We need a laser welding robot cell: a six-axis arm with a fibre laser head, on a wheeled platform with its own fixture table. It's for job shops that weld boxes and brackets in small batches. They run the cell themselves and pay for its repairs, so their own fitter must be able to renew what wears or gets hit, and change the fibre with its connector on. Plan on 120 a year. It's a mid-priced machine, so cost matters, but not ahead of uptime.

The arm should carry 6 kg on an ISO 9409-1-40-4-M6 flange and reach 1.37 m to the wrist centre. I want 150°/s or better on the three main axes, and a return to the seam within 0.2 mm. It must weld anywhere on a 500 by 700 mm fixture, with at least 70 mm free between head and seam for clamps. Customers' fixtures bolt to M8 holes on a 50 mm grid, at a height between 650 and 850 mm. Parked, the cell must fit on 2.0 by 1.2 m of floor and weigh under 550 kg. It gets rolled into place, then has to stand firm. Expect grinding dust and the odd splash.

The control cabinet, 1 kW laser source, chiller and gas stand alongside. The cabinet feeds six 200 V servo axes, 3 kW in all, and the arm must still know its position after the cabinet has been off. The fibre's M18x1 connector needs a 24 mm hole to pass. With its hoses and lamp lead, the fibre makes a 10 mm bundle that shouldn't be bent tighter than 30 mm. We're a small machine builder with a jobbing foundry. We can't heat-treat aluminium castings, and long pieces don't fit our machining centre: they go on the router, which is less exact.

# The design

**Loads, reach and the floor**

1. **Load cases.** The payload at 3 g puts 6 × 9.81 × 3 ≈ 180 N on the flange. Anything slender that sticks out must also bear a hand, 250 N.

2. **One frame carries robot and table.** Separate stands would lose their alignment at every move, and each program would need correcting. A welded frame of 60 × 60 × 3 mm tube, 1,600 × 1,000 mm, has the robot on a pedestal at one end and a 12.7 mm table plate at the other. The plate has 13 × 17 M8 holes, which span 600 × 800 mm. Four castors roll the cell. Four levelling feet then lift it off them and are anchored to the floor, because a hard sideways stop could lift a loose foot.

3. **Link lengths.** Reach is 160 + 560 + √(640² + 130²) = 1,373 mm. With the beam vertical, the focus lies 413 mm below the bend axis, so at table height the wrist is 210 mm above the shoulder. The arm then reaches √(1,213² − 210²) + 160 + 127 = 1,482 mm from the waist. The farthest grid hole is at √(1,275² + 400²) = 1,336 mm. The nearest row needs the elbow about 60° down, of its 85°.

**An arm that folds past itself**

4. **One-sided upper arm.** A fork would have to straddle the elbow's reducer and motor, about 225 mm. A single arm beside the joints leaves the forearm free to fold back. Its hub pads stand 39 mm proud of its inner face, which lets the elbow's hose fitting swing through.

5. **A closed A356 box.** Skins are 7 mm and walls 11 mm. At the upper core hole the section modulus is about 25,000 mm³, so even the waist's whole 720 N m peak gives 29 MPa, against 85 MPa at yield as cast. The hole's edge sees about 2.4 times that, 70 MPa; fatigue there is still to be worked out, and may call for a thicker rim.

6. **Joints in soft metal.** Hardened washers spread the screws' load. An M12 at 25 kN on 309 mm² presses 81 MPa. Six of them hold 6 × 25 kN × 0.15 × 48 mm = 1,080 N m by friction, against the shoulder's 1,020 N m peak. The elbow's six M10 at 18 kN hold 550 N m against 410. A round and a diamond pin back up each hub; as the shoulder has only 6% to spare on an assumed friction, what its pins bear in the casting must be calculated too.

**Six drives within 3 kW**

7. **Reducers.** The three main axes get cycloidal reducers with built-in main bearings. The wrist gets light strain-wave units. The bend motor lies beside its reducer and drives it by belt; in line, its 90 mm body would stick out of the wrist.

| Axis | Motor, ratio | Rated / peak, N m | Needed | Motor speed |
|---|---|---|---|---|
| Waist | 750 W, 126:1 | 240 / 720 | about 550 peak: 46 kg m² to 170°/s in 0.25 s | 3,570 rpm |
| Shoulder | 1 kW, 140:1 | 375 / 1,020 | about 360 to hold the stretched arm | 4,430 rpm |
| Elbow | 600 W, 121:1 | 165 / 410 | about 110 to hold | 3,830 rpm |
| Roll | 150 W, 83:1 | 25 / 56 | 6 kg up to 370 mm off axis | 5,140 rpm |
| Bend | 100 W, 100:1 | 22 / 54 | 6 kg up to 320 mm off axis | 6,250 rpm |
| Twist | 100 W, 50:1 | 11 / 23 | 6 kg up to 187 mm off axis | 5,000 rpm |

The needs of the main axes rest on estimated link masses, as do the 3 N m that I take off roll and bend for the wrist's own weight. The wrist's levers are for a payload held still. At 3 g the peak torques allow only about 265, 255 and 130 mm for roll, bend and twist. The large motors may run at 5,000 rpm and the small ones at 6,500.

8. **Play.** The waist's spur pair has 0.24 mm of play at an 80 mm radius. Behind 31.5:1 that is 0.24 ÷ 80 ÷ 31.5 × 1,482 = 0.14 mm at the farthest seam, most of the 0.2 mm allowed.

**A fibre that can be changed**

9. **It runs outside the arm.** The way through the roll axis is 16 mm wide and the connector needs 24. The bundle therefore rises through the pedestal and the hollow waist, leaves the turret by a 24 mm hole, hangs in a reserve loop and slides through a boom to the head. Tied to the forearm instead, it would be pulled whenever the wrist moved.

10. **The boom is slotted and its guides are split,** so the bundle is laid in from above. The boom is a 20 × 20 × 2 mm steel tube. A hand near its tip gives 250 N × 252 mm = 63 N m, about 115 MPa at the front of its cheeks, against 235.

11. **Room for clamps.** A 150 mm focusing lens puts the focus about 85 mm beyond the nozzle. A 2 mm cover slide takes the spatter and comes out from below with the nozzle, after four M3 screws.

**Parts that take the blow**

12. **Stops.** A 24 mm S355 pin under the turret meets a lug at 171°. It is left soft, so that in a crash it bends and takes up the blow: ½ × 46 × 2.97² = 203 J at full speed with the drive cut, against 240 J when bent 17°. To renew it, the turret must come off the base. Shoulder and elbow stop on screwed-in urethane buffers and a jacketed pin. On its way out that pin would catch the elbow's barrel by about 3 mm, so a 29 mm notch in the barrel's edge lets it pass when the elbow stands at zero.

13. **Wiring and sealing.** The arm's harness is in three parts that plug together behind the elbow's hatch and under a wrist cover, so a damaged wrist lead doesn't mean rewiring the arm. Wires cross shoulder and elbow loose in two 520 mm hoses. Two lithium cells keep the encoders counting. The hood, the hatch, both connector-box covers and the wrist covers squeeze 1.5 mm foam to 1 mm. The shoulder and elbow motors stand in open wells, where a fitter can reach them, and are therefore IP67.

**Making 120 a year**

- Base and turret: sand-cast iron, machined. Patterns suit this volume; die-casting tools don't.
- Arm links: sand-cast A356. The upper arm goes on the router, so its hub pilots get 0.1 mm of extra play and its dowel holes are reamed in a jig.
- Stand: sawn tube and laser-cut plate, welded. The pedestal is welded as a box and its top milled before it joins the deck.
- Gears, sleeve, trunnion and flange: turned steel. Head: milled and turned aluminium, with a stainless nozzle.
- Boom guide, tip and horn: PA12 powder, because their curved mouths need no tooling that way. Wrist covers: moulded ABS.
- Bought: motors, reducers, seals, belt, optics, connectors, castors and feet.

**Assembly**

1. Weld, mill and paint the stand; fit castors, feet and table.
2. Join turret, waist reducer and base; push in the cable sleeve from below.
3. Fit the shoulder drive, the upper arm, then the elbow with its drives.
4. Secure the arm's harness, then fit the waist motor, which would hide its clip.
5. Fit forearm, wrist drives and covers.
6. Bolt the arm to the pedestal; fit boom and head; lay in the fibre and close its guides round it.

**Check against the brief**

- Payload 6 kg on the ISO flange: not shown. The wrist bears it within the levers above, but the stretched arm leaves the shoulder only 4% of its rated torque, on estimated masses. The links must be weighed; if they are heavier, the shoulder needs a stronger drive. Reach 1.37 m: met, 1,373 mm.
- Main axes at 150°/s: met; the slowest does 170.
- Return within 0.2 mm: not shown, and to be tested. The waist's gears alone may take 0.14 mm, and each arcminute of lost motion in its reducer adds 0.43 mm. Get the maker's figure first; seams may have to be approached from one side only.
- Fixture area: met with the beam vertical, 600 × 800 mm of grid; leaning seams are to be tested. Height: met, 745 mm.
- Clamp room: met, about 85 mm.
- Floor: met, about 1,770 × 1,040 mm with plugs fitted and castors swung out. Mass: met, 484 kg, with stand and head estimated; 20 kg more in the stand would still pass.
- Power: met, 2.7 kW.
- Position kept while off: met while the cells last; their life must be reckoned from the encoders' standby current. Dust and splash: to be tested.
- Fibre change with connector on: met; every closed hole on its way passes 24 mm.
- Bundle bend of 30 mm: missed. I estimate 24 mm at the head with the roll at −120°, and that only with controller limits of roll ±120°, bend 0 to 110° and twist ±90°. The controller must stop the roll short of −120°, at an angle to be found by measuring the bundle over all the travel that's left; some leaning seams may then need the work turned, and the buyer must be asked whether that will do.
- Repair by the owner's fitter: met for the shoulder's buffers, the elbow's stop pin and the cover slide; missed for the waist's stop pin, which needs the turret off its base. Still to be worked out is a seat that the fitter can reach with the arm assembled, that lets go of a bent pin and that bears the 820 N m at which it yields. Not shown for the arm's harness: whether its clip and earth screw in the base can be reached through the connector box's opening is to be tried.
- Rolling: not shown. Four castors bear 800 kg, but where an uneven floor leaves one hanging, another may take half the cell's 484 kg, against the 200 kg it bears; stronger castors may be needed. Standing firm: to be tested, with the feet anchored.
- Cost: not costed; quotes are needed before release.

Weak spots, some open and some accepted only with the safeguard I name:

- The two hoses flex tighter at the ends of travel than I'd like. This stays open until their bend is checked against the maker's least radius; longer hoses or less travel may be needed.
- The shoulder and elbow stops absorb an overrun at reduced speed only, so the controller brakes first. It does so by a safety-rated function that watches position and speed apart from the program. That is to be tested at full speed and load, and may need dearer drives.
- The reserve loop needs about 350 mm beside the arm.
- The arm can meet the table before its forward stop. A hand on the work could be crushed there, so the cell runs only inside a laser-tight guard, set up round it where it works and not modelled here. The guard takes extra floor and money, still to be agreed with the buyer, and its door, when opened, cuts motor power and beam; for teaching inside it, the arm only creeps, beam off, while an enabling switch is held.
- A nozzle 85 mm from the seam shields poorly; bright seams need gas from the fixture.

The model that follows still has the waist's stop pin in a seat that only lifting the turret lays open, and still lets the roll reach −120°; both must be changed before release.

design.py (build123d, millimetres) builds the pieces and their assembly, and ends with product, the parts list, where each made piece names the folder of its shop programs. Its other words: bodies: what moves as one, the first standing still; joins: how the copies of a body hold; joints: a tree, each at 0 in the pose drawn; couples: gears, screws, belts and cables; order: each copy with the way it comes from, and how far; show: about six seconds of the product at work; yearly: how many are made in a year; spec: the ratings, loads, sizes and flows of such a product; drives: what moves each axis; tools: tool points with their payload; harnesses: wires and cables with their ends, holds and runs, cut to length. Part 1 of 6:

FILE: design.py
"""Laser welding cell: a six-axis arm (6 kg, 1.37 m) with a fibre laser head, on a wheeled platform with a fixture table."""

import math
from collections import namedtuple
from functools import cache

from build123d import *


# ---- Axes
SHOULDER_X, SHOULDER_Z = 160, 440
UPPER_ARM, ELBOW_RISE, FOREARM, WRIST_OFFSET = 560, 130, 640, 35
POSE = {"waist": -2, "shoulder": -18, "elbow": 21, "roll": 0, "bend": 72, "twist": 0}
# The travel of the arm's axes. Waist, shoulder and elbow have hard stops beyond it.
LIMITS = {"waist": (-170, 170), "shoulder": (-90, 155), "elbow": (-180, 85), "roll": (-270, 270), "bend": (-110, 130), "twist": (-400, 400)}
# The tool limits that the controller lays over these while the laser head is fitted. The fibre follows further, but is bent tighter than is good for it, as it already is at the roll's -120: about 24 mm, not 30. That limit must still be drawn in
HEAD_LIMITS = {"roll": (-120, 120), "bend": (0, 110), "twist": (-90, 90)}
# Interference zones: the elbow folds right back only with the upper arm raised, or the forearm would meet the base. The head's connector clears the wrist carrier
# only if the head is turned aside while the wrist folds back, and the wrist is straight while the head goes right round
CLEAR_AT = {"elbow": {"shoulder": 0}, "bend": {"twist": 90}, "twist": {"bend": 0}}

# ---- Foundry and screw standards
DRAFT, STOCK, SPOT_STOCK, LEAD = 1.5, 3, 1.5, 0.5
PITCH = {3: 0.5, 4: 0.7, 5: 0.8, 6: 1, 8: 1.25, 10: 1.5, 12: 1.75, 16: 2, 18: 1, 32: 1, 36: 1.5}
TAP_DRILL = {3: 2.5, 4: 3.3, 5: 4.2, 6: 5, 8: 6.8, 10: 8.5, 12: 10.2, 16: 14, 18: 17, 32: 31, 36: 34.5}
CLEAR = {3: 3.4, 4: 4.5, 5: 5.5, 6: 6.6, 8: 9, 10: 11, 12: 13.5, 16: 18}
CAP_HEAD = {3: 5.5, 4: 7, 5: 8.5, 6: 10, 8: 13, 10: 16, 12: 18}
HEX_KEY = {3: 2.5, 4: 3, 5: 4, 6: 5, 8: 6, 10: 8, 12: 10}
HEX_HEAD = {6: (10, 4), 8: (13, 5.3), 10: (16, 6.4), 16: (24, 10)}
WASHER = {5: (5.3, 10, 1), 6: (6.4, 12, 1.6), 10: (10.5, 20, 2), 12: (13, 24, 2.5), 16: (17, 30, 3)}
MARK_D = 2.5  # a pair of drilled marks lines up across a joint at its zero
CORD, GROOVE = 1.5, 1.15  # O-rings between flat faces, squeezed 23%
GASKET_T, GASKET_SEAT, GASKET_W = 1.5, 1, 5  # closed-cell EPDM foam under the covers, squeezed 33% when they seat
SLIP, WIDE_SLIP = 0.04, 0.08  # a spigot's clearance in its bore; the wider one for the large pilots in castings

# ---- Stand
DECK_X0, TABLE_X0, DECK_X1, DECK_W = -250, 600, 1350, 1000
DECK_Z, TABLE_Z, MOUNT_Z = 180, 745, 508
TUBE, TUBE_WALL, TUBE_R, VENT = 60, 3, 4, 10
DECK_T, SHEET_T, PAD_T, PLATE_T, PEDESTAL_BLANK_T, PEDESTAL_TOP_T = 9.53, 3.04, 15.88, 12.7, 19.05, 18
DECK_L, TABLE_L, TABLE_X = DECK_X1 - DECK_X0, DECK_X1 - TABLE_X0, (TABLE_X0 + DECK_X1) / 2
FRAME_TOP = DECK_Z - DECK_T
PAD_Z = FRAME_TOP - TUBE - PAD_T
LEG_TOP = TABLE_Z - 2 * PLATE_T
RAIL_Y = (DECK_W - TUBE) / 2
LEG_XS = (TABLE_X0 + TUBE / 2, DECK_X1 - TUBE / 2)
CROSS_XS = (-20, 158, TABLE_X0, TABLE_X)
PAD_L, PAD_W, MID_PAD_L = 165, 200, 155
CASTOR_IN, CASTOR_PITCH, CASTOR_PLATE, CASTOR_TRAIL, CASTOR_DROP = 45, 50, 4, 28, 59
WHEEL_D, WHEEL_W = 70, 32
CASTOR_TURNS = (-10, -10, 145, 145)
FOOT_IN, FOOT_D, FOOT_STEM = (120, 140), 90, 150
FOOT_SOLE, FOOT_ANCHOR = 3, (0, 30)
PEDESTAL_L, PEDESTAL_W = 376, 400
PEDESTAL_H = MOUNT_Z - DECK_Z - PEDESTAL_TOP_T
PEDESTAL_WINDOW, HAND_HOLE, DOOR = 100, 200, 240
FIBRE_WAY, DOOR_WAY, DECK_CLIP = 24, (0, 85), (14, 430)  # the fibre's connector passes a hole of 24
GRID, GRID_COUNT = 50, (13, 17)
TABLE_SCREW_YS = (-460, 0, 460)

# ---- Bought drives, catalogue sizes
Motor = namedtuple("Motor", "watts size stator brake encoder pilot pcd screw shaft reach grams")
WAIST_MOTOR = Motor(750, 80, 85, 35, 30, 70, 90, 5, 19, 40, (1750, 650, 550, 150))
SHOULDER_MOTOR = Motor(1000, 100, 115, 40, 35, 95, 115, 8, 19, 40, (3000, 1000, 900, 200))
ELBOW_MOTOR = Motor(600, 80, 80, 35, 30, 70, 90, 5, 19, 40, (1550, 600, 550, 150))
ROLL_MOTOR = Motor(150, 40, 56, 28, 18, 30, 46, 4, 8, 25, (400, 130, 200, 60))
WRIST_MOTOR = Motor(100, 40, 44, 28, 18, 30, 46, 4, 8, 22, (300, 100, 200, 60))
OPEN_MOTORS = (SHOULDER_MOTOR, ELBOW_MOTOR)  # they stand out of their wells, and are sealed
SEALED_PLUGS = ((17, 21, 52), (12, 15, 40))  # M17 for power, M12 for the encoder: thread, across, long
Cycloid = namedtuple("Cycloid", "d flange pilot pilot_l nose carrier face back bore pcd count screw")
WAIST_GEAR = Cycloid(222, 25, 182, 15, 39, 150, 45, 21, 66, 204, 8, 10)
SHOULDER_GEAR = Cycloid(190, 24, 160, 14, 31, 130, 37, 39, 36, 175, 16, 8)
ELBOW_GEAR = Cycloid(145, 20, 122, 12, 27, 100, 34, 26, 36, 134, 12, 6)
KEY, KEY_L, KEYWAY_TOP = 6, 22, 12.3  # DIN 6885 on a shaft of 19
BACKLASH = 0.06  # of the module, off each tooth

# ---- Base: z from the mounting face
FOOT, FOOT_T, ANCHOR_PITCH = 372, 24, 330
DRUM_R, DRUM_TOP, DRUM_WALL = 178, 153, 10
BASE_PARTING = 14
POINTER_RISE, POINTER_REACH, POINTER_H, POINTER_WEB, POINTER_SCREWS = 101, 35, 39, 6, [(5, 0), (13, 0)]
POINTER_BEND, POINTER_PIN, ZERO_PIN = 17, 34.5, 5  # a gauge pin sets waist and shoulder to zero
FLOOR_Z, FLOOR_T, FLOOR_BOSS_R = 62, 14, 84
STOP_D, STOP_H, STOP_STUD = 26, 23, 35  # the elbow's stop pin
# In an overrun the waist's steel pin meets the base's lug at 171 degrees and yields at 820 N m: bent 17 degrees, it has taken 240 J, and is renewed
WAIST_STOP_R, WAIST_STOP_D, WAIST_STOP_FREE, WAIST_STOP_SOCKET, WAIST_STOP_BLOCK = 148, 24, 75, 45, 60
WAIST_LUG_R, WAIST_LUG_W, WAIST_LUG_TOP = 116, 22, 100
BOX_FACE_X, BOX_SCREW_Z, BOX_SCREWS = -186, 88, (176, 40)
BOX_X, BOX_W, BOX_TOP, BOX_SLOPE, BOX_WALL = -332, 234, 140, 43, 8
PANEL_AT, PANEL_L, PANEL_T = (-275, 89), 132, 4.76
PANEL_Y, PANEL_W, LID_Y, LID_W = -43, 136, 69, 84
PANEL_WINDOW, LID_WINDOW = (PANEL_L - 30, PANEL_W - 24, 10), (PANEL_L - 30, LID_W - 20, 10)  # length, width, radius
PLUG_YS, SOCKET_PITCH, SOCKET_CUT = (-73, -13), (83, 32), (70, 34)
PLUG_OUTLET = (-83, 0, 74)
PLUG_ROWS = ((0, 0, 16, 76, 47, 9), (4, 0, 41, 76, 47, 13), (28, -7, 62, 69, 46, 18), (60, -22, 73, 55, 45, 20), (90, -42, 74, 44.5, 44.5, 22))  # the hood's sections: turn, x, z, length, width, radius
BOARD_L, BOARD_W, BOARD_T, BOARD_HOLES, BOARD_GAP = 92, 54, 1.6, (84, 46), 8
CELLS = [(12, 9.6), (12, -9.6)]
SLEEVE_D, SLEEVE_BORE, SLEEVE_FLANGE, SLEEVE_PCD, SLEEVE_L = 62, 56, 84, 73, 124

# ---- Turret
WAIST_SEAT_Z, RING_R = 125, 116
SKIRT_R, SKIRT_Z0, SKIRT_Z1, CONE_R, CONE_Z, TURRET_WALL = 193, 156, 227, 100, 302, 8
BLOCK_X, BLOCK_Y0, BLOCK_Y1, BLOCK_Z0, BLOCK_Z1 = -204, -186, 126, 171, 263
HOOD_X0, HOOD_X1, HOOD_Y0, HOOD_Y1, HOOD_Z, HOOD_SEAT_X = -182, -42, -50, 102, 292, -38
HOOD_EAVE, HOOD_TOP, HOOD_RIDGE_X, HOOD_LEDGE, HOOD_FLANGE, HOOD_WALL = 344, 407, -77, 17, 8, 5
HOOD_MOUTH = (HOOD_X1 - HOOD_X0 - 2 * HOOD_WALL, HOOD_Y1 - HOOD_Y0 - 2 * HOOD_WALL, 11)
BARREL_R, BARREL_Y0, BARREL_Y1, COLUMN_Y1, SHOULDER_MOTOR_Y = 103, -45, 128, 122, 20
COLUMN_STEP, COLUMN_STEP_R = ((0, 250, 6), (184, 250, 6), (204, 290, 6), (175, 326, 12), (54, 440, 6), (0, 398, 6)), 112  # a raised cheek, relieved round the shoulder's reducer
GEAR_ROOF_Z, WAIST_MOTOR_Z, WAIST_MOTOR_ANGLE = 172, 190, 162
WAIST_MODULE, WAIST_TEETH, WAIST_WHEEL_Z, WAIST_WHEEL_T = 2, (20, 80), 152, 16
WAIST_PINION_L = (15, 34)  # hub, overall
CENTRE_GEAR_D, CENTRE_GEAR_PILOT, CENTRE_GEAR_PCD = 98, 72, 86
EYE_AT, FAR_EYE_AT = (-22, -52, 402), (34, 100, 448)  # with the shoulder 60 degrees back and the elbow 85 down, the arm hangs level from the two
REAR_BUFFER, BUFFER_D, BUFFER_H = (-7, -136, 266), 40, 24
FRONT_BUFFER, FRONT_BUFFER_D, FRONT_BUFFER_H, FRONT_BUFFER_STUD = (172, -88, 239), 32, 30, 16
SERVICE_AT, SERVICE_L, SERVICE_W, SERVICE_T = (-128, 216), 140, 30, 4.76
SERVICE_XS, SERVICE_NUT = (-31, -60, 15, 46), (10, 16, 8.4)  # a terminal and three bolts; the last stands out on a nut
CONDUIT_BORE, CONDUIT_D, GLAND_L, GLAND_BORE, GLAND_GRIP = 33, 35, 38, 28, 16

# ---- Upper arm: z from the shoulder axis; outline as circles (x, z, radius), negative where hollow
ARM_REAR, ARM_FRONT = (579, 255, 730), (521, 305, -500)
ARM_OUTLINE = ((0, 0, 102), ARM_FRONT, (-4, 557, 74), ARM_REAR)
ARM_INNER, ARM_PARTING, ARM_OUTER = -117, -129, -155  # it stands off on its hubs, so that the elbow's gland and hose swing through behind it
ARM_SKIN, ARM_WALL, ARM_ROOM_ZS = 7, 11, (100, 185, 270, 355, 435)  # a closed box between the hubs
ARM_CORE_HOLES, ARM_CORE_HOLE_D, ARM_POST_D = [(-57, 200), (-57, 385)], 40, 20
ELBOW_STOP, ELBOW_STOP_Y = (36, 480), -88  # the elbow housing's two lugs meet the pin at 183 degrees up and 90 down
STOP_BOSS_D, STOP_BOSS_H, STOP_LOBE_TIP_R, STOP_LOBE_R = 28, 2, 15.5, 55  # the pin's seat stands on a lobe of the elbow's hub
ARM_LUG, ARM_LUG_HEEL, ARM_LUG_D, ARM_LUG_Y = (22, 185), (3, 191), 26, -77  # oblong in the line of the blow, it meets the front buffer at 161 degrees
ARM_SCOOPS = (((-66, 2), (-70, 72), 15), ((-9, 470), (2, 500), 13))  # tip, deep end, radius there
ARM_NOTCH_R, ARM_NOTCH_DEPTH, SHOULDER_PIN_R = 88, 20, 99
ARM_RIM_R, ARM_RIM_Y, ARM_RIM_WALL, HUB_PAD_Y = 105, -80, 10, -78
HUB_SEALS, HUB_HOLLOW_Y = (70, 44), -128  # each hub is hollow inside its O-ring
ROUTER_PLAY = 0.1  # on the hubs' pilots, as only the router takes so long a piece
SHOULDER_BOLT_R, ELBOW_BOLT_R, HUB_BOLT_STEP = 48, 34, 38
HUB_DOWEL, HUB_DOWEL_L, SHOULDER_DOWEL_PCD, ELBOW_DOWEL_PCD = 10, 24, 110, 82  # a round and a diamond pin clock each hub and back up its screws
COVER_ROWS = ((5, -50, 50, 8), (60, -62, 24, 20), (115, -72, 3, 42), (175, -82, -12, 50), (240, -91, -24, 50),
              (305, -94, -29, 50), (370, -89, -26, 50), (435, -77, -15, 49), (490, -64, 0, 30), (545, -50, 16, 8))  # z, crest from, to, height
COVER_WALL = 5
COVER_SCREWS = ((-108, 50), (53, 97), (37, 476), (-87, 520))
COVER_VENTS = (((-104, ARM_OUTER - 33, 178), (-0.61, -0.79, -0.1)), ((-95, ARM_OUTER - 37, 413), (-0.7, -0.71, 0.14)))  # place, normal

# ---- Elbow: from the elbow axis, x along the forearm
ELBOW_R, ELBOW_SEAT_Y, ELBOW_MOUTH_Y, ELBOW_MOTOR_Y = 78, -48, 86, -2
ELBOW_X0, ELBOW_X1, ELBOW_HALF, ELBOW_Z0, ELBOW_Z1, ELBOW_WALL = -60, 130, 69, 76, 184, 7
CROWN_AT, CROWN_SLOPE, CROWN_L, CROWN_HALF = (53, 211), 6, 102, 46
CASE_X, CASE_SCREWS, CASE_SINK = 148, (100, 76), 8
ROLL_MOTOR_X, ROLL_CHAMBER_X, ROLL_SHELF_X, ROLL_SEAT_X, ROLL_FACE_X = 98, 110, 128, 137, 170
ROLL_CHAMBER_D, ROLL_SEAL_D, ROLL_SEAL_W = 50, 32, 4
ROLL_MODULE, ROLL_TEETH, ROLL_WHEEL_X = 1, (27, 45), 128
ROLL_PINION_L, ROLL_WHEEL_L = (8, 17), (9, 17)  # hub, overall
ROLL_FLANGE_D, ROLL_FLANGE_T, ROLL_FIXED_PCD = 84, 14, 72
ROLL_FIXED_D, ROLL_OUT_D, ROLL_OUT_PCD, ROLL_SHAFT_D, ROLL_BORE = 70, 98, 90, 25, 21
GUIDE_D, GUIDE_BORE, GUIDE_L = 19, 16, 74
HATCH_Z, HATCH = 122, (116, 76)
HATCH_WINDOW = (94, 62, 14)
ELBOW_PAD_X, ELBOW_PAD_Z, ELBOW_PAD_HALF = -42, 191, 54
BOND_POST_X, BOND_POST_Z = -35, 100
TIE_BRIDGE_L, TIE_BRIDGE_T, TIE_BRIDGE_Y = 30, 7, -4

# ---- Forearm and wrist carrier: x from above the elbow axis
TUBE_X0, TUBE_HEAD_X, TUBE_X1 = 150, 180, 437
FOREARM_ROWS = ((TUBE_HEAD_X, 52.5), (215, 45.5), (250, 39.5), (315, 38), (380, 39), (TUBE_X1 + STOCK, 42.5))  # x, radius
NECK, NECK_PILOT, NECK_BORE, NECK_PCD, NECK_FLANGE = 88, 54, 46, 64, 12
OVAL_X, OVAL_R, OVAL_H, OVAL_CROWN_R, OVAL_WALL, OVAL_SCREW_R = 505, 49, 24, 21, 2.5, 44
OVAL_COLLAR_D = 7  # round each screw; it sets the gasket's squeeze
ROOT_PAD_Z, NECK_PAD_Z, SCALLOP_W, SCALLOP_R = -54.5, 47, 18, 2.5
ROOT_WASHER = (10, 12.5)
CARRIER_HALF, FORK_HALF, FORK_X, RECESS_Y, RECESS_R = 51, 39, 548, 47, 38.5
FORK_WALL = 7
BELT_PITCH, BELT_LENGTH, BELT_W, BELT_Y, PULLEY_TEETH, PULLEY_D = 3, 336, 6, 67, 30, 27.9  # HTD 3M
PULLEY_HUB_D, PULLEY_HUB_L, PULLEY_SCREW_Z = 20, 7, -8
BELT_SPAN = (BELT_LENGTH - PULLEY_TEETH * BELT_PITCH) / 2
MOTOR_PLATE, MOTOR_PLATE_T, MOTOR_PLATE_SLOTS = (46, 72), 4.76, (24, 60)
WAVE_D, BEND_FLANGE_D, BEND_FLANGE_T, BEND_PCD, BEND_OUT_D, BEND_OUT_PCD, BEND_FACE_Y = 62, 76, 4.5, 69, 40, 27, 19  # size 17 strain-wave units
BEND_WEB, BEND_DOWEL, CLAMP_D, CLAMP_T, CLAMP_POST_D, CLAMP_H = 8, 5, 34.5, 4, 8, 30
TRUNNION_D, TRUNNION_PCD, BEARING = 38, 48, (25, 37, 7)  # 6805
JOURNAL_FIT, SEAT_FIT, BEARING_FLOAT = 0.012, 0.02, 0.5  # m5 on the journal; G7 in the seat, where it floats
OUTPUT_SCREWS = 8

# ---- Wrist body and flange: x from the bend axis
WRIST_HUB_R, WRIST_HALF, WRIST_R, WRIST_X1, RIM_D, RIM_T, RIM_PCD = 45, 37, 38, 130, 88, 8, 79
TWIST_MOTOR_X, TWIST_SEAT_X, TWIST_FACE_X, NOSE_D = 127, 154, 181, 68
TWIST_PCD, TWIST_OUT_D, TWIST_OUT_PCD, TWIST_OUT_X = 54, 32, 18, 183
FLANGE_D, FLANGE_T, FLANGE_WEB = 60, 12, 2.8
ISO_PILOT, ISO_PCD, ISO_RECESS, ISO_DEPTH = 50, 40, 25, 6  # ISO 9409-1-40-4-M6
ADAPTER_T, BRACKET_T, BRACKET_W, BRACKET_X0, BRACKET_STEP, BRACKET_LEG = 14, 12, 50, 4, 4, 78

# ---- Laser head: z along the beam from the top of the blocks
BEAM_OFFSET, HEAD_X, HEAD, SPLITTER_L, LENS_BLOCK_L = 92, 204, 56, 29, 50
LENS_D, LENS_T, LENS_DEPTH, BEAM_BORE, SPIGOT_L = 30, 6, 18, 26, 10.4
LENS_RING_M, LENS_RING_T, FOCUS_SPIGOT_D, FOCUS_SPIGOT_L, NOZZLE_SINK = 32, 4, 34, 8, 8
FIBRE_THREAD, FIBRE_THREAD_L, FIBRE_NOSE_D, FIBRE_NOSE_L, FIBRE_LOCK, FIBRE_TAIL = 18, 6, 14, 16, 13, 20
COLLIMATOR_D, COLLIMATOR_L, FOCUS_D, FOCUS_L, NOZZLE_D, NOZZLE_FLANGE, NOZZLE_L, NOZZLE_PCD = 34, 92, 38, 20, 62, 9, 16, 47
COOLER = ((-36, 60, 3), (20, 53, 4), (40, 71, 5), (26, 99, 5), (-26, 99, 4), (-36, 88, 4))  # a yoke round the collimator: x, height over the blocks, radius
COOLER_TOP, COOLER_BACK, COOLER_MIDDLE, COOLER_CHEEK, COOLER_FRONT, COOLER_EYE = -99, -34, -20, 2, 15, 24
WATER_Y, WATER_DEPTH = -25, 30
LAMP_PLATE_T, LAMP_PLATE_R = 4.76, 17
HEAD_SHEET = 1.9
COLLIMATION, FOCUS, SILICA_INDEX = 100, 150, 1.45  # focal lengths: the focus lies 85 mm beyond the nozzle
GAS_RING, GAS_SLOT = (32, 39, 7), (6, 2)  # inside, outside, deep; wide, deep
JOINT_D, JOINT_L = 34, 3  # the light-tight pilot between the blocks

# ---- Fibre boom
BOOM, BOOM_WALL, BOOM_L, BOOM_RISE, BOOM_BACK = 20, 2, 400, 10, 62
BOOM_SLOT, TIP_GAP, SLIDE_BORE, SHELL_WALL = 7, 0.4, 13, 2.5  # the bundle squeezes in through the slot, and slides
TIP_SHANK, TIP_SEAT, TIP_DROP, TIP_MOUTH = 42, 3, 8, 36  # the tip's seat and its axis lie so far under the boom's
BAND_X, BAND_W, BAND_RISE = -15, 12, 2.5
TIP_BEND_R, TIP_BEND = 140, 27
BOOM_FOOT_L, BOOM_FOOT_W, BOOM_FOOT_H, BOOM_FOOT_X, CHEEK_XS = 80, 62, 11, 11, (-3, 50)
LEAD_IN_X, LEAD_IN_Y, LEAD_IN_Z, LEAD_IN_R, LEAD_IN_ARC = 7, 88, 14, 80, 48  # the middle of the curved guide behind the boom, its radius and angle
LEAD_IN_CAP_T, LEAD_IN_SCREWS = 6, [(-35, 52), (-47, 72)]
HORN_R, HORN_FLARE, HORN_FLANGE, HORN_SCREWS = 50, 45, 4, [(29, 0), (-29, 0)]


# ---- Patterns and faces
def polar(r, angle):
    return r * math.cos(math.radians(angle)), r * math.sin(math.radians(angle))


def ring(pcd, count, start=0):
    return [polar(pcd / 2, start + 360 * k / count) for k in range(count)]


def four(length, width, x=0, y=0):
    return [(x + i * length / 2, y + j * width / 2) for i, j in ((-1, -1), (1, -1), (1, 1), (-1, 1))]


def top(z, x=0, y=0):
    return Plane((x, y, z), (1, 0, 0), (0, 0, 1))


def under(z, x=0, y=0):
    return Plane((x, y, z), (1, 0, 0), (0, 0, -1))


def near(y, x=0, z=0):
    return Plane((x, y, z), (1, 0, 0), (0, -1, 0))


def far(y, x=0, z=0):
    return Plane((x, y, z), (1, 0, 0), (0, 1, 0))


def front(x, y=0, z=0):
    return Plane((x, y, z), (0, 1, 0), (1, 0, 0))


def rear(x, y=0, z=0):
    return Plane((x, y, z), (0, 1, 0), (-1, 0, 0))


CENTRE = [(0, 0)]
ANCHORS, BASE_DOWELS = four(ANCHOR_PITCH, ANCHOR_PITCH), [(172, -125), (172, 125)]
PEDESTAL_TIE_RODS, DOOR_SCREWS = ring(220, 4, 45), four(DOOR - 20, DOOR - 20)
BASE_DRAINS, ARM_FIXTURE_HOLES = ring(260, 4, 45), [(-101, 125), (10, 140), (-105, 410), (-5, 410)]
WAIST_OUTLET, WAIST_STOP = [(61, 0)], under(SKIRT_Z0 + 1.5, WAIST_STOP_R)
WAIST_STOP_SCREW = front(SKIRT_R, 0, SKIRT_Z0 + 24)
TURRET_DRAINS, TURRET_PORTS, WAIST_PORT = [(-156, -30), (-156, 30), (-140, 82)], ring(126, 4), top(GEAR_ROOF_Z + 12, -62, -32)
DRUM_RISE = Vector(-3, 0, DRUM_TOP + STOCK - FOOT_T - 4).normalized()
POINTER_SEAT = Plane(Vector(DRUM_R, 0, FOOT_T + 4) + DRUM_RISE * POINTER_RISE, DRUM_RISE, (DRUM_RISE.Z, 0, -DRUM_RISE.X))
WAIST_PIN = Plane(POINTER_SEAT.from_local_coords((POINTER_PIN, 0, 18.2)), z_dir=POINTER_SEAT.z_dir)
PANEL_FACE = Plane(Pos(PANEL_AT[0], 0, PANEL_AT[1]) * Rot(0, -BOX_SLOPE, 0))
PANEL_SCREWS, LID_SCREWS = four(PANEL_L - 14, PANEL_W - 16), four(PANEL_L - 14, LID_W - 16)
BASE_CLIP, EARTH_BOSS, TURRET_CLIP = under(42, -118, 21), under(42, -118, -50), top(204, -112, -28)
# Each link has screws of its own for the earth wire's lugs, on a bare, machined face
TURRET_BOND, ARM_BOND = top(204, -138, -20), (-4, 345)
ELBOW_BONDS, CARRIER_BONDS = [rear(BOND_POST_X, y, BOND_POST_Z) for y in (8, -8)], [near(-RECESS_Y, x, 20) for x in (562, 580)]
WAIST_BOLTS = ring(122, 8, 22.5)
WAIST_MOTOR_AT = polar(WAIST_MODULE * sum(WAIST_TEETH) / 2, WAIST_MOTOR_ANGLE)
HOOD_SEAT = top(HOOD_Z, (HOOD_X0 + HOOD_X1) / 2, (HOOD_Y0 + HOOD_Y1) / 2)
HOOD_SCREWS = [(HOOD_X0 - 9, HOOD_Y0 + 10), (HOOD_X0 - 9, HOOD_Y1 - 10), (HOOD_X1 - 35, HOOD_Y0 - 9), (HOOD_X1 - 35, HOOD_Y1 + 9)]
TURRET_GLAND = Plane((113, -134, 259), (0.8, 0, -0.4), (0.4, -0.45, 0.8))
GLAND_EDGE = 8.3  # degrees round its boss, where the foundry's pull grazes it
ELBOW_GLAND = Plane((42, -75, 140), (1, 0, 0), (0, -0.39, -0.92))
BUFFER_SEATS = [top(z, x, y) for x, y, z in (REAR_BUFFER, FRONT_BUFFER)]
SHOULDER_WAY, SHOULDER_WAY_D = Plane((SHOULDER_X, 70, SHOULDER_Z), z_dir=(1, 0, 0.7)).offset(-85), 56  # for the motors' leads
ELBOW_WAY, ELBOW_WAY_D = Plane((0, 36, 0), z_dir=(0.2, 0, -1)).offset(-65), 40
HORN_SEAT = Plane((30, COLUMN_Y1, 392), (0.77, 0, 0.64), (0, 1, 0))
ELBOW_MARK, ELBOW_LUG_D = (70, 58), 20
ELBOW_LUGS = [near(-77, *ELBOW_MARK), near(-84, -9, 87)]
SHOULDER_BOLTS, ELBOW_BOLTS = ([polar(r, side + k * HUB_BOLT_STEP) for side in (0, 180) for k in (-1, 0, 1)] for r in (SHOULDER_BOLT_R, ELBOW_BOLT_R))
SHOULDER_DOWELS, ELBOW_DOWELS = ring(SHOULDER_DOWEL_PCD, 2, -90), ring(ELBOW_DOWEL_PCD, 2, -90)
SHOULDER_PLUGS, ELBOW_PLUGS = ring(120, 2, HUB_BOLT_STEP / 2), ring(90, 2, HUB_BOLT_STEP / 2)
ARM_CLIP = (-30, 300)  # midway, so that each joint has a long free length
ARM_ACCESSORIES, ARM_MOUTH_SCREW = [(-64, 86), (8, 80), (2, 95)], [(-68, 146)]
CROWN = Plane(Pos(CROWN_AT[0], 0, CROWN_AT[1]) * Rot(0, -CROWN_SLOPE, 0))
FEEDER_PORT = Plane((75, -56.5, 198), (1, 0, 0), (0, -0.87, 0.49))
BOOM_FOOT_SCREWS = four(44, 46, 6)
CASE_DOWELS = [(-38, 47), (38, -47)]
ROLL_CENTRES = ROLL_MODULE * sum(ROLL_TEETH) / 2
ROLL_BOLTS = ring(ROLL_FIXED_PCD, 12, -15)
ROLL_INNER_BOLTS, ROLL_OUTER_BOLTS = ROLL_BOLTS[:2], ROLL_BOLTS[2:]  # two stand in the pinion's bore
ROLL_PORTS = [Plane((137, -68.6, z), z_dir=(0.125, -1, 0)) for z in (17.5, 0)]
BEND_DOWELS = ring(BEND_OUT_PCD, 2)
BEND_BOLTS, TWIST_BOLTS = [at for k, at in enumerate(ring(BEND_OUT_PCD, OUTPUT_SCREWS + 2)) if k % 5], ring(TWIST_OUT_PCD, OUTPUT_SCREWS)
ROOT_DOWEL, NECK_DOWEL = 43, NECK_PCD / 2  # above the axis
RIM_SCREWS = ring(RIM_PCD, 8, 22.5)
PULLEY_SCREWS = [front(PULLEY_HUB_D / 2, 0, PULLEY_SCREW_Z), far(PULLEY_HUB_D / 2, 0, PULLEY_SCREW_Z)]
PURGE_PORT, HEAD_TOP_SCREW = rear(-COLLIMATOR_D / 2, 0, -34), under(0, 8, -22)
HATCH_SCREWS = four(HATCH[0] - 12, HATCH[1] - 12)
OVAL_SCREWS = [(OVAL_X + x, z) for x, z in (polar(OVAL_SCREW_R, 140), polar(OVAL_SCREW_R, 220))] + [(598, OVAL_SCREW_R), (598, -OVAL_SCREW_R), (FOREARM + OVAL_SCREW_R, 0)]
BEND_MOTOR_X = FOREARM - BELT_SPAN
WRIST_NIPPLES = [front(RIM_D / 2, 0, WRIST_X1 + RIM_T / 2), rear(-RIM_D / 2, 0, WRIST_X1 + RIM_T / 2)]
ISO_BOLTS, ISO_DOWEL = ring(ISO_PCD, 4, -45), [(-ISO_PCD / 2, 0)]
ADAPTER_X = TWIST_OUT_X + FLANGE_T
BRACKET_L, LEG_Z = BEAM_OFFSET - HEAD / 2, ADAPTER_X + BRACKET_STEP + BRACKET_T - HEAD_X
BRACKET_SCREWS = [(BRACKET_L - BRACKET_T / 2, y) for y in (-8, 8)]
HEAD_SCREWS = [(y, z) for z in (SPLITTER_L - 6, SPLITTER_L + 22) for y in (-18, 18)]
COOLER_SCREWS, WATER_XS = [(0, 73), (0, 63)], (-22, -11)
CROSS_BORE, COOLER_STOCK = rear(COOLER[0][0], WATER_Y, COOLER_TOP + WATER_DEPTH), (80, 50, 2, -76)  # the bar: length, width, x and z of its middle
LAMP_AT, LAMP_SCREWS = (49, 50), [(23.5, 61), (30, 69)]
HOSE_HOLDER, GAS_INLET = (Plane((*polar(d / 2, angle), z), (0, 0, 1), (*polar(1, angle), 0)) for d, angle, z in ((COLLIMATOR_D, 45, -44), (NOZZLE_D, -65, 6)))
CORNERS = [Pos(x, y, PAD_Z) * Rot(0, 0, turn) * (Pos(0, 0, PAD_T) * Rot(180, 0, 0) if flip else Pos()) for x, y, turn, flip in
           ((DECK_X0, -DECK_W / 2, 0, 0), (DECK_X0, DECK_W / 2, 0, 1), (DECK_X1, -DECK_W / 2, 180, 1), (DECK_X1, DECK_W / 2, 180, 0))]
CASTORS = [Pos(*tuple((c * Pos(CASTOR_IN, CASTOR_IN)).position)[:2], PAD_Z) for c in CORNERS]
FEET = [Pos(*tuple((c * Pos(*FOOT_IN)).position)[:2], 0) for c in CORNERS]
TWIST_PORT = far(36.5, 0, TWIST_MOTOR_X + 15)
WRIST_CLIP = near(-RECESS_Y, 596, -30)

BASE = Pos(0, 0, MOUNT_Z)
TURRET = BASE * Rot(0, 0, POSE["waist"])
ARM = TURRET * Pos(SHOULDER_X, 0, SHOULDER_Z) * Rot(0, POSE["shoulder"], 0)
ELBOW = ARM * Pos(0, 0, UPPER_ARM) * Rot(0, POSE["elbow"], 0)
FORE = ELBOW * Pos(0, 0, ELBOW_RISE)
WRIST = FORE * Pos(FOREARM, 0, 0) * Rot(0, POSE["bend"], 0)
TOOL = WRIST * Plane((0, 0, WRIST_OFFSET), (0, 0, 1), (1, 0, 0)).location  # z along the twist axis, x toward the head
BEAM = TOOL * Pos(BEAM_OFFSET, 0, HEAD_X)
BOOM_LINE = ELBOW * CROWN.location * Pos(0, 0, BOOM_FOOT_H) * Rot(0, -BOOM_RISE, 0) * Pos(0, 0, BOOM / 2)


# ---- Outlines and bodies
def outline(circles, inset=0):
    """The face inside a line drawn taut, counter-clockwise, round circles (x, y, r); a negative r bends it inward."""
    circles = [(x, y, r - inset) for x, y, r in circles]
    normals = [math.atan2(b[1] - a[1], b[0] - a[0]) - math.acos((a[2] - b[2]) / math.dist(a[:2], b[:2])) for a, b in zip(circles, circles[1:] + circles[:1])]

    def on(circle, angle):
        return circle[0] + circle[2] * math.cos(angle), circle[1] + circle[2] * math.sin(angle)

    edges = []
    for k, circle in enumerate(circles):
        start, end = normals[k - 1], normals[k]
        sweep = (end - start) % math.tau - (math.tau if circle[2] < 0 else 0)
        edges.append(Edge.make_three_point_arc(on(circle, start), on(circle, start + sweep / 2), on(circle, end)))
        edges.append(Edge.make_line(on(circle, end), on(circles[(k + 1) % len(circles)], end)))
    return Face(Wire(edges))


def corners(*points):
    """The circles that round the corners (x, y, r) of a counter-clockwise polygon."""
    circles = []
    for k, (x, y, r) in enumerate(points):
        back, on = ((Vector(*p[:2]) - Vector(x, y)).normalized() for p in (points[k - 1], points[(k + 1) % len(points)]))
        centre = Vector(x, y) + (back + on).normalized() * (r / math.sin(math.acos(back.dot(on)) / 2))
        circles.append((centre.X, centre.Y, math.copysign(r, on.cross(back).Z)))
    return circles


def oblong(x0, x1, y0, y1, r):
    return corners((x0, y0, r), (x1, y0, r), (x1, y1, r), (x0, y1, r))


def drafted(plane, circles, start, end, parting=0, edge=(0, 0)):
    """A prism between plane(start) and plane(end) that narrows away from the parting; edge: the radii at its two ends."""
    levels = [start, parting, end] if min(start, end) < parting < max(start, end) else [start, end]
    solid = Solid.make_loft([plane(h) * outline(circles, abs(h - parting) * math.tan(math.radians(DRAFT))).outer_wire() for h in levels], ruled=True)
    for level, radius in zip((start, end), edge):
        if radius:
            solid = solid.fillet(radius, [e for e in solid.edges() if abs(plane(level).to_local_coords(e @ 0.5).Z) < 1e-4])
    return solid


def slab(plane, face, start, end):
    return Solid.extrude(plane.offset(start) * face, plane.z_dir * (end - start))


def spun(profile, plane=Plane.XY):
    """A profile of (radius, height) turned about the plane's normal."""
    return plane * Solid.revolve(Face(Wire.make_polygon([(r, 0, z) for r, z in profile])), 360, Axis.Z)


def rod(plane, d, start, end):
    return Solid.make_cylinder(d / 2, end - start, plane.offset(start))


def boss(plane, d, height, proud=STOCK, slope=3):
    """A cast cone of d at its face, which stands proud of the plane and widens toward its root."""
    return spun([(0, proud), (d / 2, proud), (d / 2 + (height + proud) * math.tan(math.radians(slope)), -height), (0, -height)], plane)


def bulb(plane, d, length, proud):
    """A round boss whose back is a ball, that length under the plane."""
    r = d / 2
    side = Wire.make_polygon([(0, 0, -length - r), (0, 0, proud), (r, 0, proud), (r, 0, -length)], close=False)
    back = Edge.make_tangent_arc((r, 0, -length), (0, 0, -1), (0, 0, -length - r))
    return plane * Solid.revolve(Face(Wire([*side.edges(), back])), 360, Axis.Z)


def gear_outline(module, teeth, backlash):
    """Involute teeth of 20 degrees, the first on +x."""
    pitch = module * teeth / 2
    base, tip, root = pitch * math.cos(math.radians(20)), pitch + module, pitch - 1.25 * module

    def half(r):
        a, b = math.radians(20), math.acos(min(base / r, 1))
        return math.degrees((math.pi * module / 2 - backlash) / (2 * pitch) + math.tan(a) - a - math.tan(b) + b)

    low = max(base, root)
    edges = []
    for k in range(teeth):
        at, step = 360 * k / teeth, 360 / teeth
        for side in (-1, 1):
            edges.append(Edge.make_three_point_arc(*(polar(r, at + side * half(r)) for r in (low, (low + tip) / 2, tip))))
            if low > root:
                edges.append(Edge.make_line(polar(root, at + side * half(low)), polar(low, at + side * half(low))))
        edges.append(Edge.make_line(polar(tip, at - half(tip)), polar(tip, at + half(tip))))
        edges.append(Edge.make_line(polar(root, at + half(low)), polar(root, at + step - half(low))))
    return Face(Wire(edges))


# ---- Machined features. Each cuts the part being built, below its plane or down to it, and is kept in CUTS for the programs.
Cut = namedtuple("Cut", "kind name plane points size depth more")
CUTS = []


def cut(tool, kind, name, plane, points, size, depth, **more):
    CUTS.append(Cut(kind, name, plane, list(points), size, depth, more))
    add([plane.location * Pos(x, y) * tool for x, y in points], mode=Mode.SUBTRACT)


def turned(*profile):
    """Revolves a closed profile of (radius, z) about the z axis."""
    CUTS.append(Cut("turn", "profile", Plane.XY, list(profile), 0, 0, {}))
    with BuildSketch(Plane.XZ) as section:
        make_face(Wire.make_polygon(profile).edges())
    revolve(section.sketch, Axis.Z)


def face(name, plane, length, width, at=(0, 0)):
    cut(Pos(-length / 2, -width / 2) * Solid.make_box(length, width, 2 * STOCK), "face", name, plane, [at], (length, width), 0)


def pocket(name, plane, points, length, width, r, depth, above=0):
    shape = [((width - length) / 2, 0, r), ((length - width) / 2, 0, r)] if 2 * r == width else oblong(-length / 2, length / 2, -width / 2, width / 2, r)
    cut(slab(Plane.XY, outline(shape), -depth, above), "pocket", name, plane, points, (length, width, r), depth, above=above)


def recess(name, plane, points, d, depth, above=0):
    cut(rod(Plane.XY, d, -depth, above), "pocket", name, plane, points, (d, d, d / 2), depth, above=above)


def bore(name, plane, points, d, depth):
    """An H7 seat with its lead-in."""
    cut(spun([(0, 0), (d / 2 + LEAD, 0), (d / 2, -LEAD), (d / 2, -depth), (0, -depth)]), "bore", name, plane, points, d, depth)


def ring_seat(name, plane, points, inner):
    """Takes an O-ring of that inner diameter."""
    recess(f"O-ring seat of the {name}", plane, points, inner + 2 * CORD + 1, GROOVE)


def gasket_seat(plane, window, at=(0, 0)):
    """Takes a foam frame round a window (length, width, radius); the cover seats on the metal outside it."""
    length, width, r = window
    pocket("gasket seat", plane, [at], length + 2 * GASKET_W, width + 2 * GASKET_W, r + GASKET_W, GASKET_SEAT)


def channel(name, plane, inner, outer, depth):
    cut(spun([(inner / 2, 0), (outer / 2, 0), (outer / 2, -depth), (inner / 2, -depth)]), "channel", name, plane, CENTRE, (inner, outer), depth)


def sealed_bore(name, plane, d, depth):
    """A seat with an O-ring round its mouth."""
    ring_seat(name, plane, CENTRE, d)
    bore(name, plane.offset(-GROOVE), CENTRE, d, depth - GROOVE)


def spigot(name, plane, d, outer, height):
    cut(spun([(d / 2, 0), (outer / 2, 0), (outer / 2, height), (d / 2 - LEAD, height), (d / 2, height - LEAD)]), "spigot", name, plane, CENTRE, d, 0, outer=outer, above=height)


def island(name, plane, circles, width, above):
    """A flat of that width all round a raised outline."""
    cut(slab(Plane.XY, outline(circles, -width), 0, above) - slab(Plane.XY, outline(circles), -1, above + 1), "island", name, plane, CENTRE, circles, 0, width=width, above=above)


def back_face(name, plane, d, depth, width, through):
    cut(rod(Plane.XY, d, -depth - width, -depth), "back", name, plane, CENTRE, d, depth, width=width, through=through)


def drill(name, plane, points, d, depth, blind=False, sink=0):
    mouth = [(sink / 2, 0), (d / 2, (d - sink) / 2)] if sink else [(d / 2, 0)]
    cut(spun([(0, 0), *mouth, (d / 2, -depth), (0, -depth - 0.3 * d * blind)]), "drill", name, plane, points, d, depth, blind=blind, sink=sink)


def pilot_drill(d):
    """The drill that goes before a reamer of d."""
    return round(d - (0.2 if d <= 13 else 0.5), 1)


def ream(name, plane, points, d, depth, blind=True, jig=False):
    """In a jig the reamer goes as deep as the drill; on the mill it stops 1 mm short."""
    rest = [(d / 2, -depth - 1)] if jig else [(pilot_drill(d) / 2, -depth), (pilot_drill(d) / 2, -depth - 1)]
    end = [*rest, (0, -depth - 1 - 0.3 * pilot_drill(d))] if blind else [(0, -depth)]
    cut(spun([(0, 0), (d / 2, 0), (d / 2, -depth), *end]), "ream", name, plane, points, d, depth, blind=blind)


def tap(name, plane, points, m, depth, blind=True):
    core, floor = TAP_DRILL[m], depth + 2 * PITCH[m]
    end = [(core / 2, -depth), (core / 2, -floor), (0, -floor - 0.3 * core * (m < 25))] if blind else [(0, -depth)]
    cut(spun([(0, 0), (m / 2, 0), (m / 2, -depth), *end]), "tap", name, plane, points, m, depth, blind=blind)


def spot_face(name, plane, points, d):
    """A long, flat-bottomed drill takes the cast skin off a screw's seat."""
    cut(rod(Plane.XY, d, 0, SPOT_STOCK + 1), "spot", name, plane, points, d, 0)


def zero_mark(plane):
    drill("zero mark", plane.offset(0.5), CENTRE, MARK_D, 1.5, blind=True)


def motor_holes(motor):
    return ring(motor.pcd, 4 if motor.size > 40 else 2, 45)


def motor_flange(motor):
    return motor.size / 10 + 1


# ---- Castings: each has a skin with its stock, the room of its core, and its machining
@cache
def base_skin():
    well, floor_top, seat = DRUM_R - DRUM_WALL - 3, FLOOR_Z + FLOOR_T, WAIST_SEAT_Z - WAIST_GEAR.face + 4 + STOCK
    with BuildPart() as skin:
        with BuildSketch(Plane.XZ) as drum:
            Polygon((0, BASE_PARTING), (DRUM_R + 5, BASE_PARTING), (DRUM_R + 5, FOOT_T - 1), (DRUM_R, FOOT_T + 4), (DRUM_R - 3, DRUM_TOP + STOCK), (well + 1, DRUM_TOP + STOCK),
                    (well - 2, floor_top), (FLOOR_BOSS_R + 2, floor_top), (FLOOR_BOSS_R, seat), (0, seat), align=None)
            fillet([v for v in drum.vertices() if v.Y in (floor_top, FOOT_T + 4)], 5)
        revolve(axis=Axis.Z)
        add(drafted(top, oblong(-FOOT / 2, FOOT / 2, -FOOT / 2, FOOT / 2, 21), -STOCK, FOOT_T, BASE_PARTING, (0, 2)))
        add(drafted(top, oblong(BOX_FACE_X - STOCK - 2.5, -90, -BOX_W / 2 - 1, BOX_W / 2 + 1, 5), BASE_PARTING, BOX_TOP, BASE_PARTING) - rod(Plane.XY, 2 * DRUM_R - 12, 0, DRUM_TOP))
        add(drafted(top, oblong(-well - 8, -WAIST_LUG_R, -WAIST_LUG_W / 2, WAIST_LUG_W / 2, 4), floor_top - 2, WAIST_LUG_TOP, floor_top - 2))  # lug for the waist's stop pin
    return skin.part


@cache
def base_room():
    inner, pad = DRUM_R - DRUM_WALL - 2, FLOOR_Z - STOCK
    with BuildPart() as room:
        add(slab(front(0), outline(oblong(-70, 70, 18, FLOOR_Z - 2, 12)), BOX_FACE_X - 20, -140))
        add(slab(front(0), outline(oblong(-104, 104, 32, BOX_TOP - 10, 10)), BOX_FACE_X - 20, -140) - [rod(Plane.XY, 2 * DRUM_R, 0, DRUM_TOP), *(rod(front(0, y, z), 20, -220, -130) for y, z in four(*BOX_SCREWS, 0, BOX_SCREW_Z))])
        add(spun([(0, -STOCK), (inner, -STOCK), (inner - 2, FLOOR_Z - 5), (inner - 7, FLOOR_Z), (FLOOR_BOSS_R - 4, FLOOR_Z), (FLOOR_BOSS_R - 8, pad), (27, pad), (26, 95), (0, 95)]))
        add([boss(seat, 22, 24) for seat in (BASE_CLIP, EARTH_BOSS)], mode=Mode.SUBTRACT)
    return room.part

def make_base():
    seat = WAIST_SEAT_Z - WAIST_GEAR.face
    with BuildPart() as base:
        add(base_skin())
        add(base_room(), mode=Mode.SUBTRACT)
        drill("drain holes", top(FLOOR_Z + FLOOR_T), BASE_DRAINS, 9, FLOOR_T)
        face("mounting face", under(0), FOOT + 8, FOOT + 8)
        pocket("reliefs between the pads", under(0), [(0, -FOOT / 2), (0, FOOT / 2)], 170, 24, 10, 5)
        drill("anchor holes", under(0), ANCHORS, CLEAR[16], FOOT_T)
        ream("dowel holes", under(0), BASE_DOWELS, 10, 13)
        drill("knock-out holes", under(0), BASE_DOWELS, 6, FOOT_T)
        recess("seat of the carrier screws", under(FLOOR_Z), CENTRE, 2 * FLOOR_BOSS_R, 0, STOCK + 1)
        sealed_bore("sleeve bore", under(FLOOR_Z), SLEEVE_D, seat - FLOOR_Z + 1)
        drill("carrier screw holes", under(FLOOR_Z), WAIST_BOLTS, CLEAR[10], seat - FLOOR_Z + 8)
        tap("sleeve screws", under(FLOOR_Z), ring(SLEEVE_PCD, 4, 45), 4, 10)
        tap("grease outlet", under(FLOOR_Z), WAIST_OUTLET, 6, 8)
        drill("grease way", under(FLOOR_Z), WAIST_OUTLET, 4, seat - FLOOR_Z)
        recess("clip seat", BASE_CLIP, CENTRE, 28, 0, STOCK + 1)
        tap("clip screw", BASE_CLIP, CENTRE, 5, 11)
        recess("earth seat", EARTH_BOSS, CENTRE, 28, 0, STOCK + 1)
        tap("earth screw", EARTH_BOSS, CENTRE, 5, 11)
        face("drum rim", top(DRUM_TOP), 2 * DRUM_R, 2 * DRUM_R)
        recess("carrier boss", top(seat + 4), CENTRE, 2 * FLOOR_BOSS_R + 8, 0, STOCK + 1)
        bore("carrier pilot", top(seat + 4), CENTRE, WAIST_GEAR.carrier, 4)
        ring_seat("carrier", top(seat), CENTRE, 70)
        ring_seat("grease way", top(seat), WAIST_OUTLET, 4)
        tap("pointer screws", POINTER_SEAT, POINTER_SCREWS, 4, DRUM_WALL + 1, blind=False)
        recess("washer seats", top(FOOT_T), ANCHORS, 34, 1)
        face("box face", rear(BOX_FACE_X, 0, BOX_SCREW_Z), BOX_W + 6, 156)
        tap("box screws", rear(BOX_FACE_X, 0, BOX_SCREW_Z), four(*BOX_SCREWS), 6, 14)
    return base.part


def box_side():
    """The connector box from the side, with its sloping back."""
    slope = math.tan(math.radians(BOX_SLOPE))
    x, z = PANEL_AT[0] - 3, PANEL_AT[1] + 3.5
    return corners((BOX_X, BASE_PARTING - 2, 14), (BOX_FACE_X + 5, BASE_PARTING - 2, 4), (BOX_FACE_X + 5, BOX_TOP + 2, 4), (x + (BOX_TOP + 2 - z) / slope, BOX_TOP + 2, 14), (BOX_X, z + (BOX_X - x) * slope, 14))


def connector_box_skin():
    return drafted(near, box_side(), -BOX_W / 2, BOX_W / 2)


def connector_box_room():
    inside = corners((BOX_X + 14, 23, 4), (BOX_FACE_X - BOX_WALL, 23, 4), (BOX_FACE_X - BOX_WALL, BOX_TOP - 9, 4), (BOX_FACE_X - 28, BOX_TOP - 9, 4), (BOX_X + 14, 34, 4))
    return slab(Plane.XZ, outline(inside), BOX_WALL - BOX_W / 2, BOX_W / 2 - BOX_WALL) + slab(front(0), outline(oblong(-70, 70, 23, BOX_TOP - 22, 12)), BOX_FACE_X - 14, BOX_FACE_X + 12)


def make_connector_box():
    with BuildPart() as box:
        add(connector_box_skin())
        add(connector_box_room(), mode=Mode.SUBTRACT)
        face("joint face", front(BOX_FACE_X, 0, BOX_SCREW_Z), BOX_W + 6, 156)
        drill("screw holes", front(BOX_FACE_X, 0, BOX_SCREW_Z), four(*BOX_SCREWS), CLEAR[6], BOX_WALL)
        face("panel face", PANEL_FACE, PANEL_L + 30, BOX_W + 4)
        pocket("connector window", PANEL_FACE, [(0, PANEL_Y)], *PANEL_WINDOW, BOX_WALL + 4)
        pocket("battery window", PANEL_FACE, [(0, LID_Y)], *LID_WINDOW, BOX_WALL + 4)
        gasket_seat(PANEL_FACE, PANEL_WINDOW, (0, PANEL_Y))
        gasket_seat(PANEL_FACE, LID_WINDOW, (0, LID_Y))
        tap("panel screws", PANEL_FACE, [(x, y + PANEL_Y) for x, y in PANEL_SCREWS] + [(x, y + LID_Y) for x, y in LID_SCREWS], 4, 6.5)
    return box.part


def dome(inset):
    """The turret's skirt and cone, which rises toward the conduit."""
    with BuildPart() as cone:
        with BuildSketch(Plane.XZ) as section:
            Polygon((0, SKIRT_Z0 + 1.4 * inset), (SKIRT_R - inset, SKIRT_Z0 + 1.4 * inset), (SKIRT_R - inset, SKIRT_Z1 - inset / 2), (CONE_R - inset / 2, CONE_Z - inset), (0, CONE_Z + 8 - inset), align=None)
            fillet(section.vertices().group_by(Axis.X)[-1].sort_by(Axis.Y)[-1], 14)
        revolve(axis=Axis.Z)
        add(drafted(near, corners((-230, 100, 9), (230, 100, 9), (230, 350 - inset, 9), (-22, BLOCK_Z1 - 1 - inset, 30), (-230, BLOCK_Z1 - 1 - inset, 9)), -200, 200), mode=Mode.INTERSECT)
    return cone.part


def column(inset):
    """The neck that grows out of the skirt and carries the shoulder barrel."""
    def section(y):
        toe = math.sqrt((SKIRT_R - 2) ** 2 - y * y)
        shape = corners((HOOD_X1 + 7, 190, 14), (toe - 16, 190, 14), (toe, SKIRT_Z1 + 2, 60), (SHOULDER_X + 96 - y * y / 1500, SHOULDER_Z - 50, 60), (SHOULDER_X, SHOULDER_Z + 95, 20), (-4, EYE_AT[2] + 4, 20), (HOOD_X1 + 7, EYE_AT[2] + 4, 14))
        return near(y) * outline(shape[:2] + shape[3:], inset + abs(y) * math.tan(math.radians(DRAFT))).outer_wire()

    y0, y1 = BARREL_Y0 + 2 + inset, COLUMN_Y1 - inset
    return Solid.make_loft([section(y0), section(0)]) + Solid.make_loft([section(y1 * k / 3) for k in range(4)])


@cache
def turret_skin():
    axis = (SHOULDER_X, SHOULDER_Z)
    with BuildPart() as skin:
        add(dome(0))
        add(drafted(near, oblong(BLOCK_X, -16, BLOCK_Z0, BLOCK_Z1, 10), BLOCK_Y0 - 1, BLOCK_Y1, edge=(3, 3)))
        ledge = corners((HOOD_X0 - HOOD_LEDGE - 3, BLOCK_Z1 - 20, 6), (-10, BLOCK_Z1 - 20, 6), (-10, HOOD_Z + STOCK + 2, 6), (HOOD_X0 - HOOD_LEDGE - 3, HOOD_Z + STOCK + 2, 6))
        add(drafted(near, ledge, HOOD_Y0 - HOOD_LEDGE - 1, HOOD_Y1 + HOOD_LEDGE + 1))
        add(column(0))
        add(drafted(near, corners(*COLUMN_STEP), BARREL_Y0 - 4, BARREL_Y0 + 6, edge=(2, 0)) - boss(far(BARREL_Y0 + 8, *axis), 2 * COLUMN_STEP_R, 20, 0, 10))
        add(spun([(0, BARREL_Y0 - STOCK), (BARREL_R - 1, BARREL_Y0 - STOCK), (BARREL_R + 1, 0), (BARREL_R - 2, BARREL_Y1 - 2), (BARREL_R - 4, BARREL_Y1), (0, BARREL_Y1)], far(0, *axis)))
        add(boss(under(WAIST_SEAT_Z), 2 * RING_R, 36))
        add(boss(under(WAIST_SEAT_Z + 10, *WAIST_MOTOR_AT), 68, 26))
        add(drafted(near, oblong(EYE_AT[0] - 13.5, EYE_AT[0] + 13.5, BLOCK_Z1 - 10, EYE_AT[2] + 14, 13), EYE_AT[1] - 14, 0, edge=(10, 0)))  # post of the lifting eye
        add(boss(TURRET_GLAND, 52, 34, 0, 16))
        rim, root = ([(side * x, y, -depth) for side in (-1, 1)] for (x, y), depth in ((polar(25.8, GLAND_EDGE), 0.2), (polar(35.2, GLAND_EDGE), 33)))
        for shadow in (Wire.make_circle(25.8), Wire.make_polygon(rim + root[::-1])):  # web behind it
            add(Solid.extrude(TURRET_GLAND.offset(-0.3) * Face(shadow), (0, 70, 2)))
        x, y, z = REAR_BUFFER
        add(drafted(near, oblong(x - 26, x + 26, z - 28, z + 6, 6), y - 22, 0))
        x, y, z = FRONT_BUFFER
        add(drafted(near, corners((x - 24, z - 44, 6), (x + 19, z - 20, 8), (x + 19, z + 5, 4), (x - 24, z + 5, 4)), y - 16, 0))
        x, y, z = FAR_EYE_AT
        add(drafted(near, corners((x - 26, z - 42, 5), (x + 34, z - 10, 5), (x + 34, z + 5, 5), (x - 18, z + 5, 6)), 0, y + 18))  # ledge for the far eye
        add(drafted(near, oblong(SHOULDER_X - 36, SHOULDER_X + 2, SHOULDER_Z + BARREL_R - 14, SHOULDER_Z + BARREL_R + 11, 5), BARREL_Y0 + 2, 116))  # rib on the barrel's crown
        add(drafted(near, oblong(86, 176, SKIRT_Z0 + 4, SKIRT_Z0 + 36, 8), -190, 190) & rod(Plane.XY, 2 * SKIRT_R + 12, 0, SKIRT_Z1))  # pads for the waist's marks
        add(drafted(near, oblong(18, 46, SKIRT_Z1 - 10, 370, 7), 100, 184) - slab(Plane((0, 186, SKIRT_Z1), (1, 0, 0), (0, 0.9, 0.42)), Face.make_rect(200, 400), 0, 90))  # gusset
    return skin.part
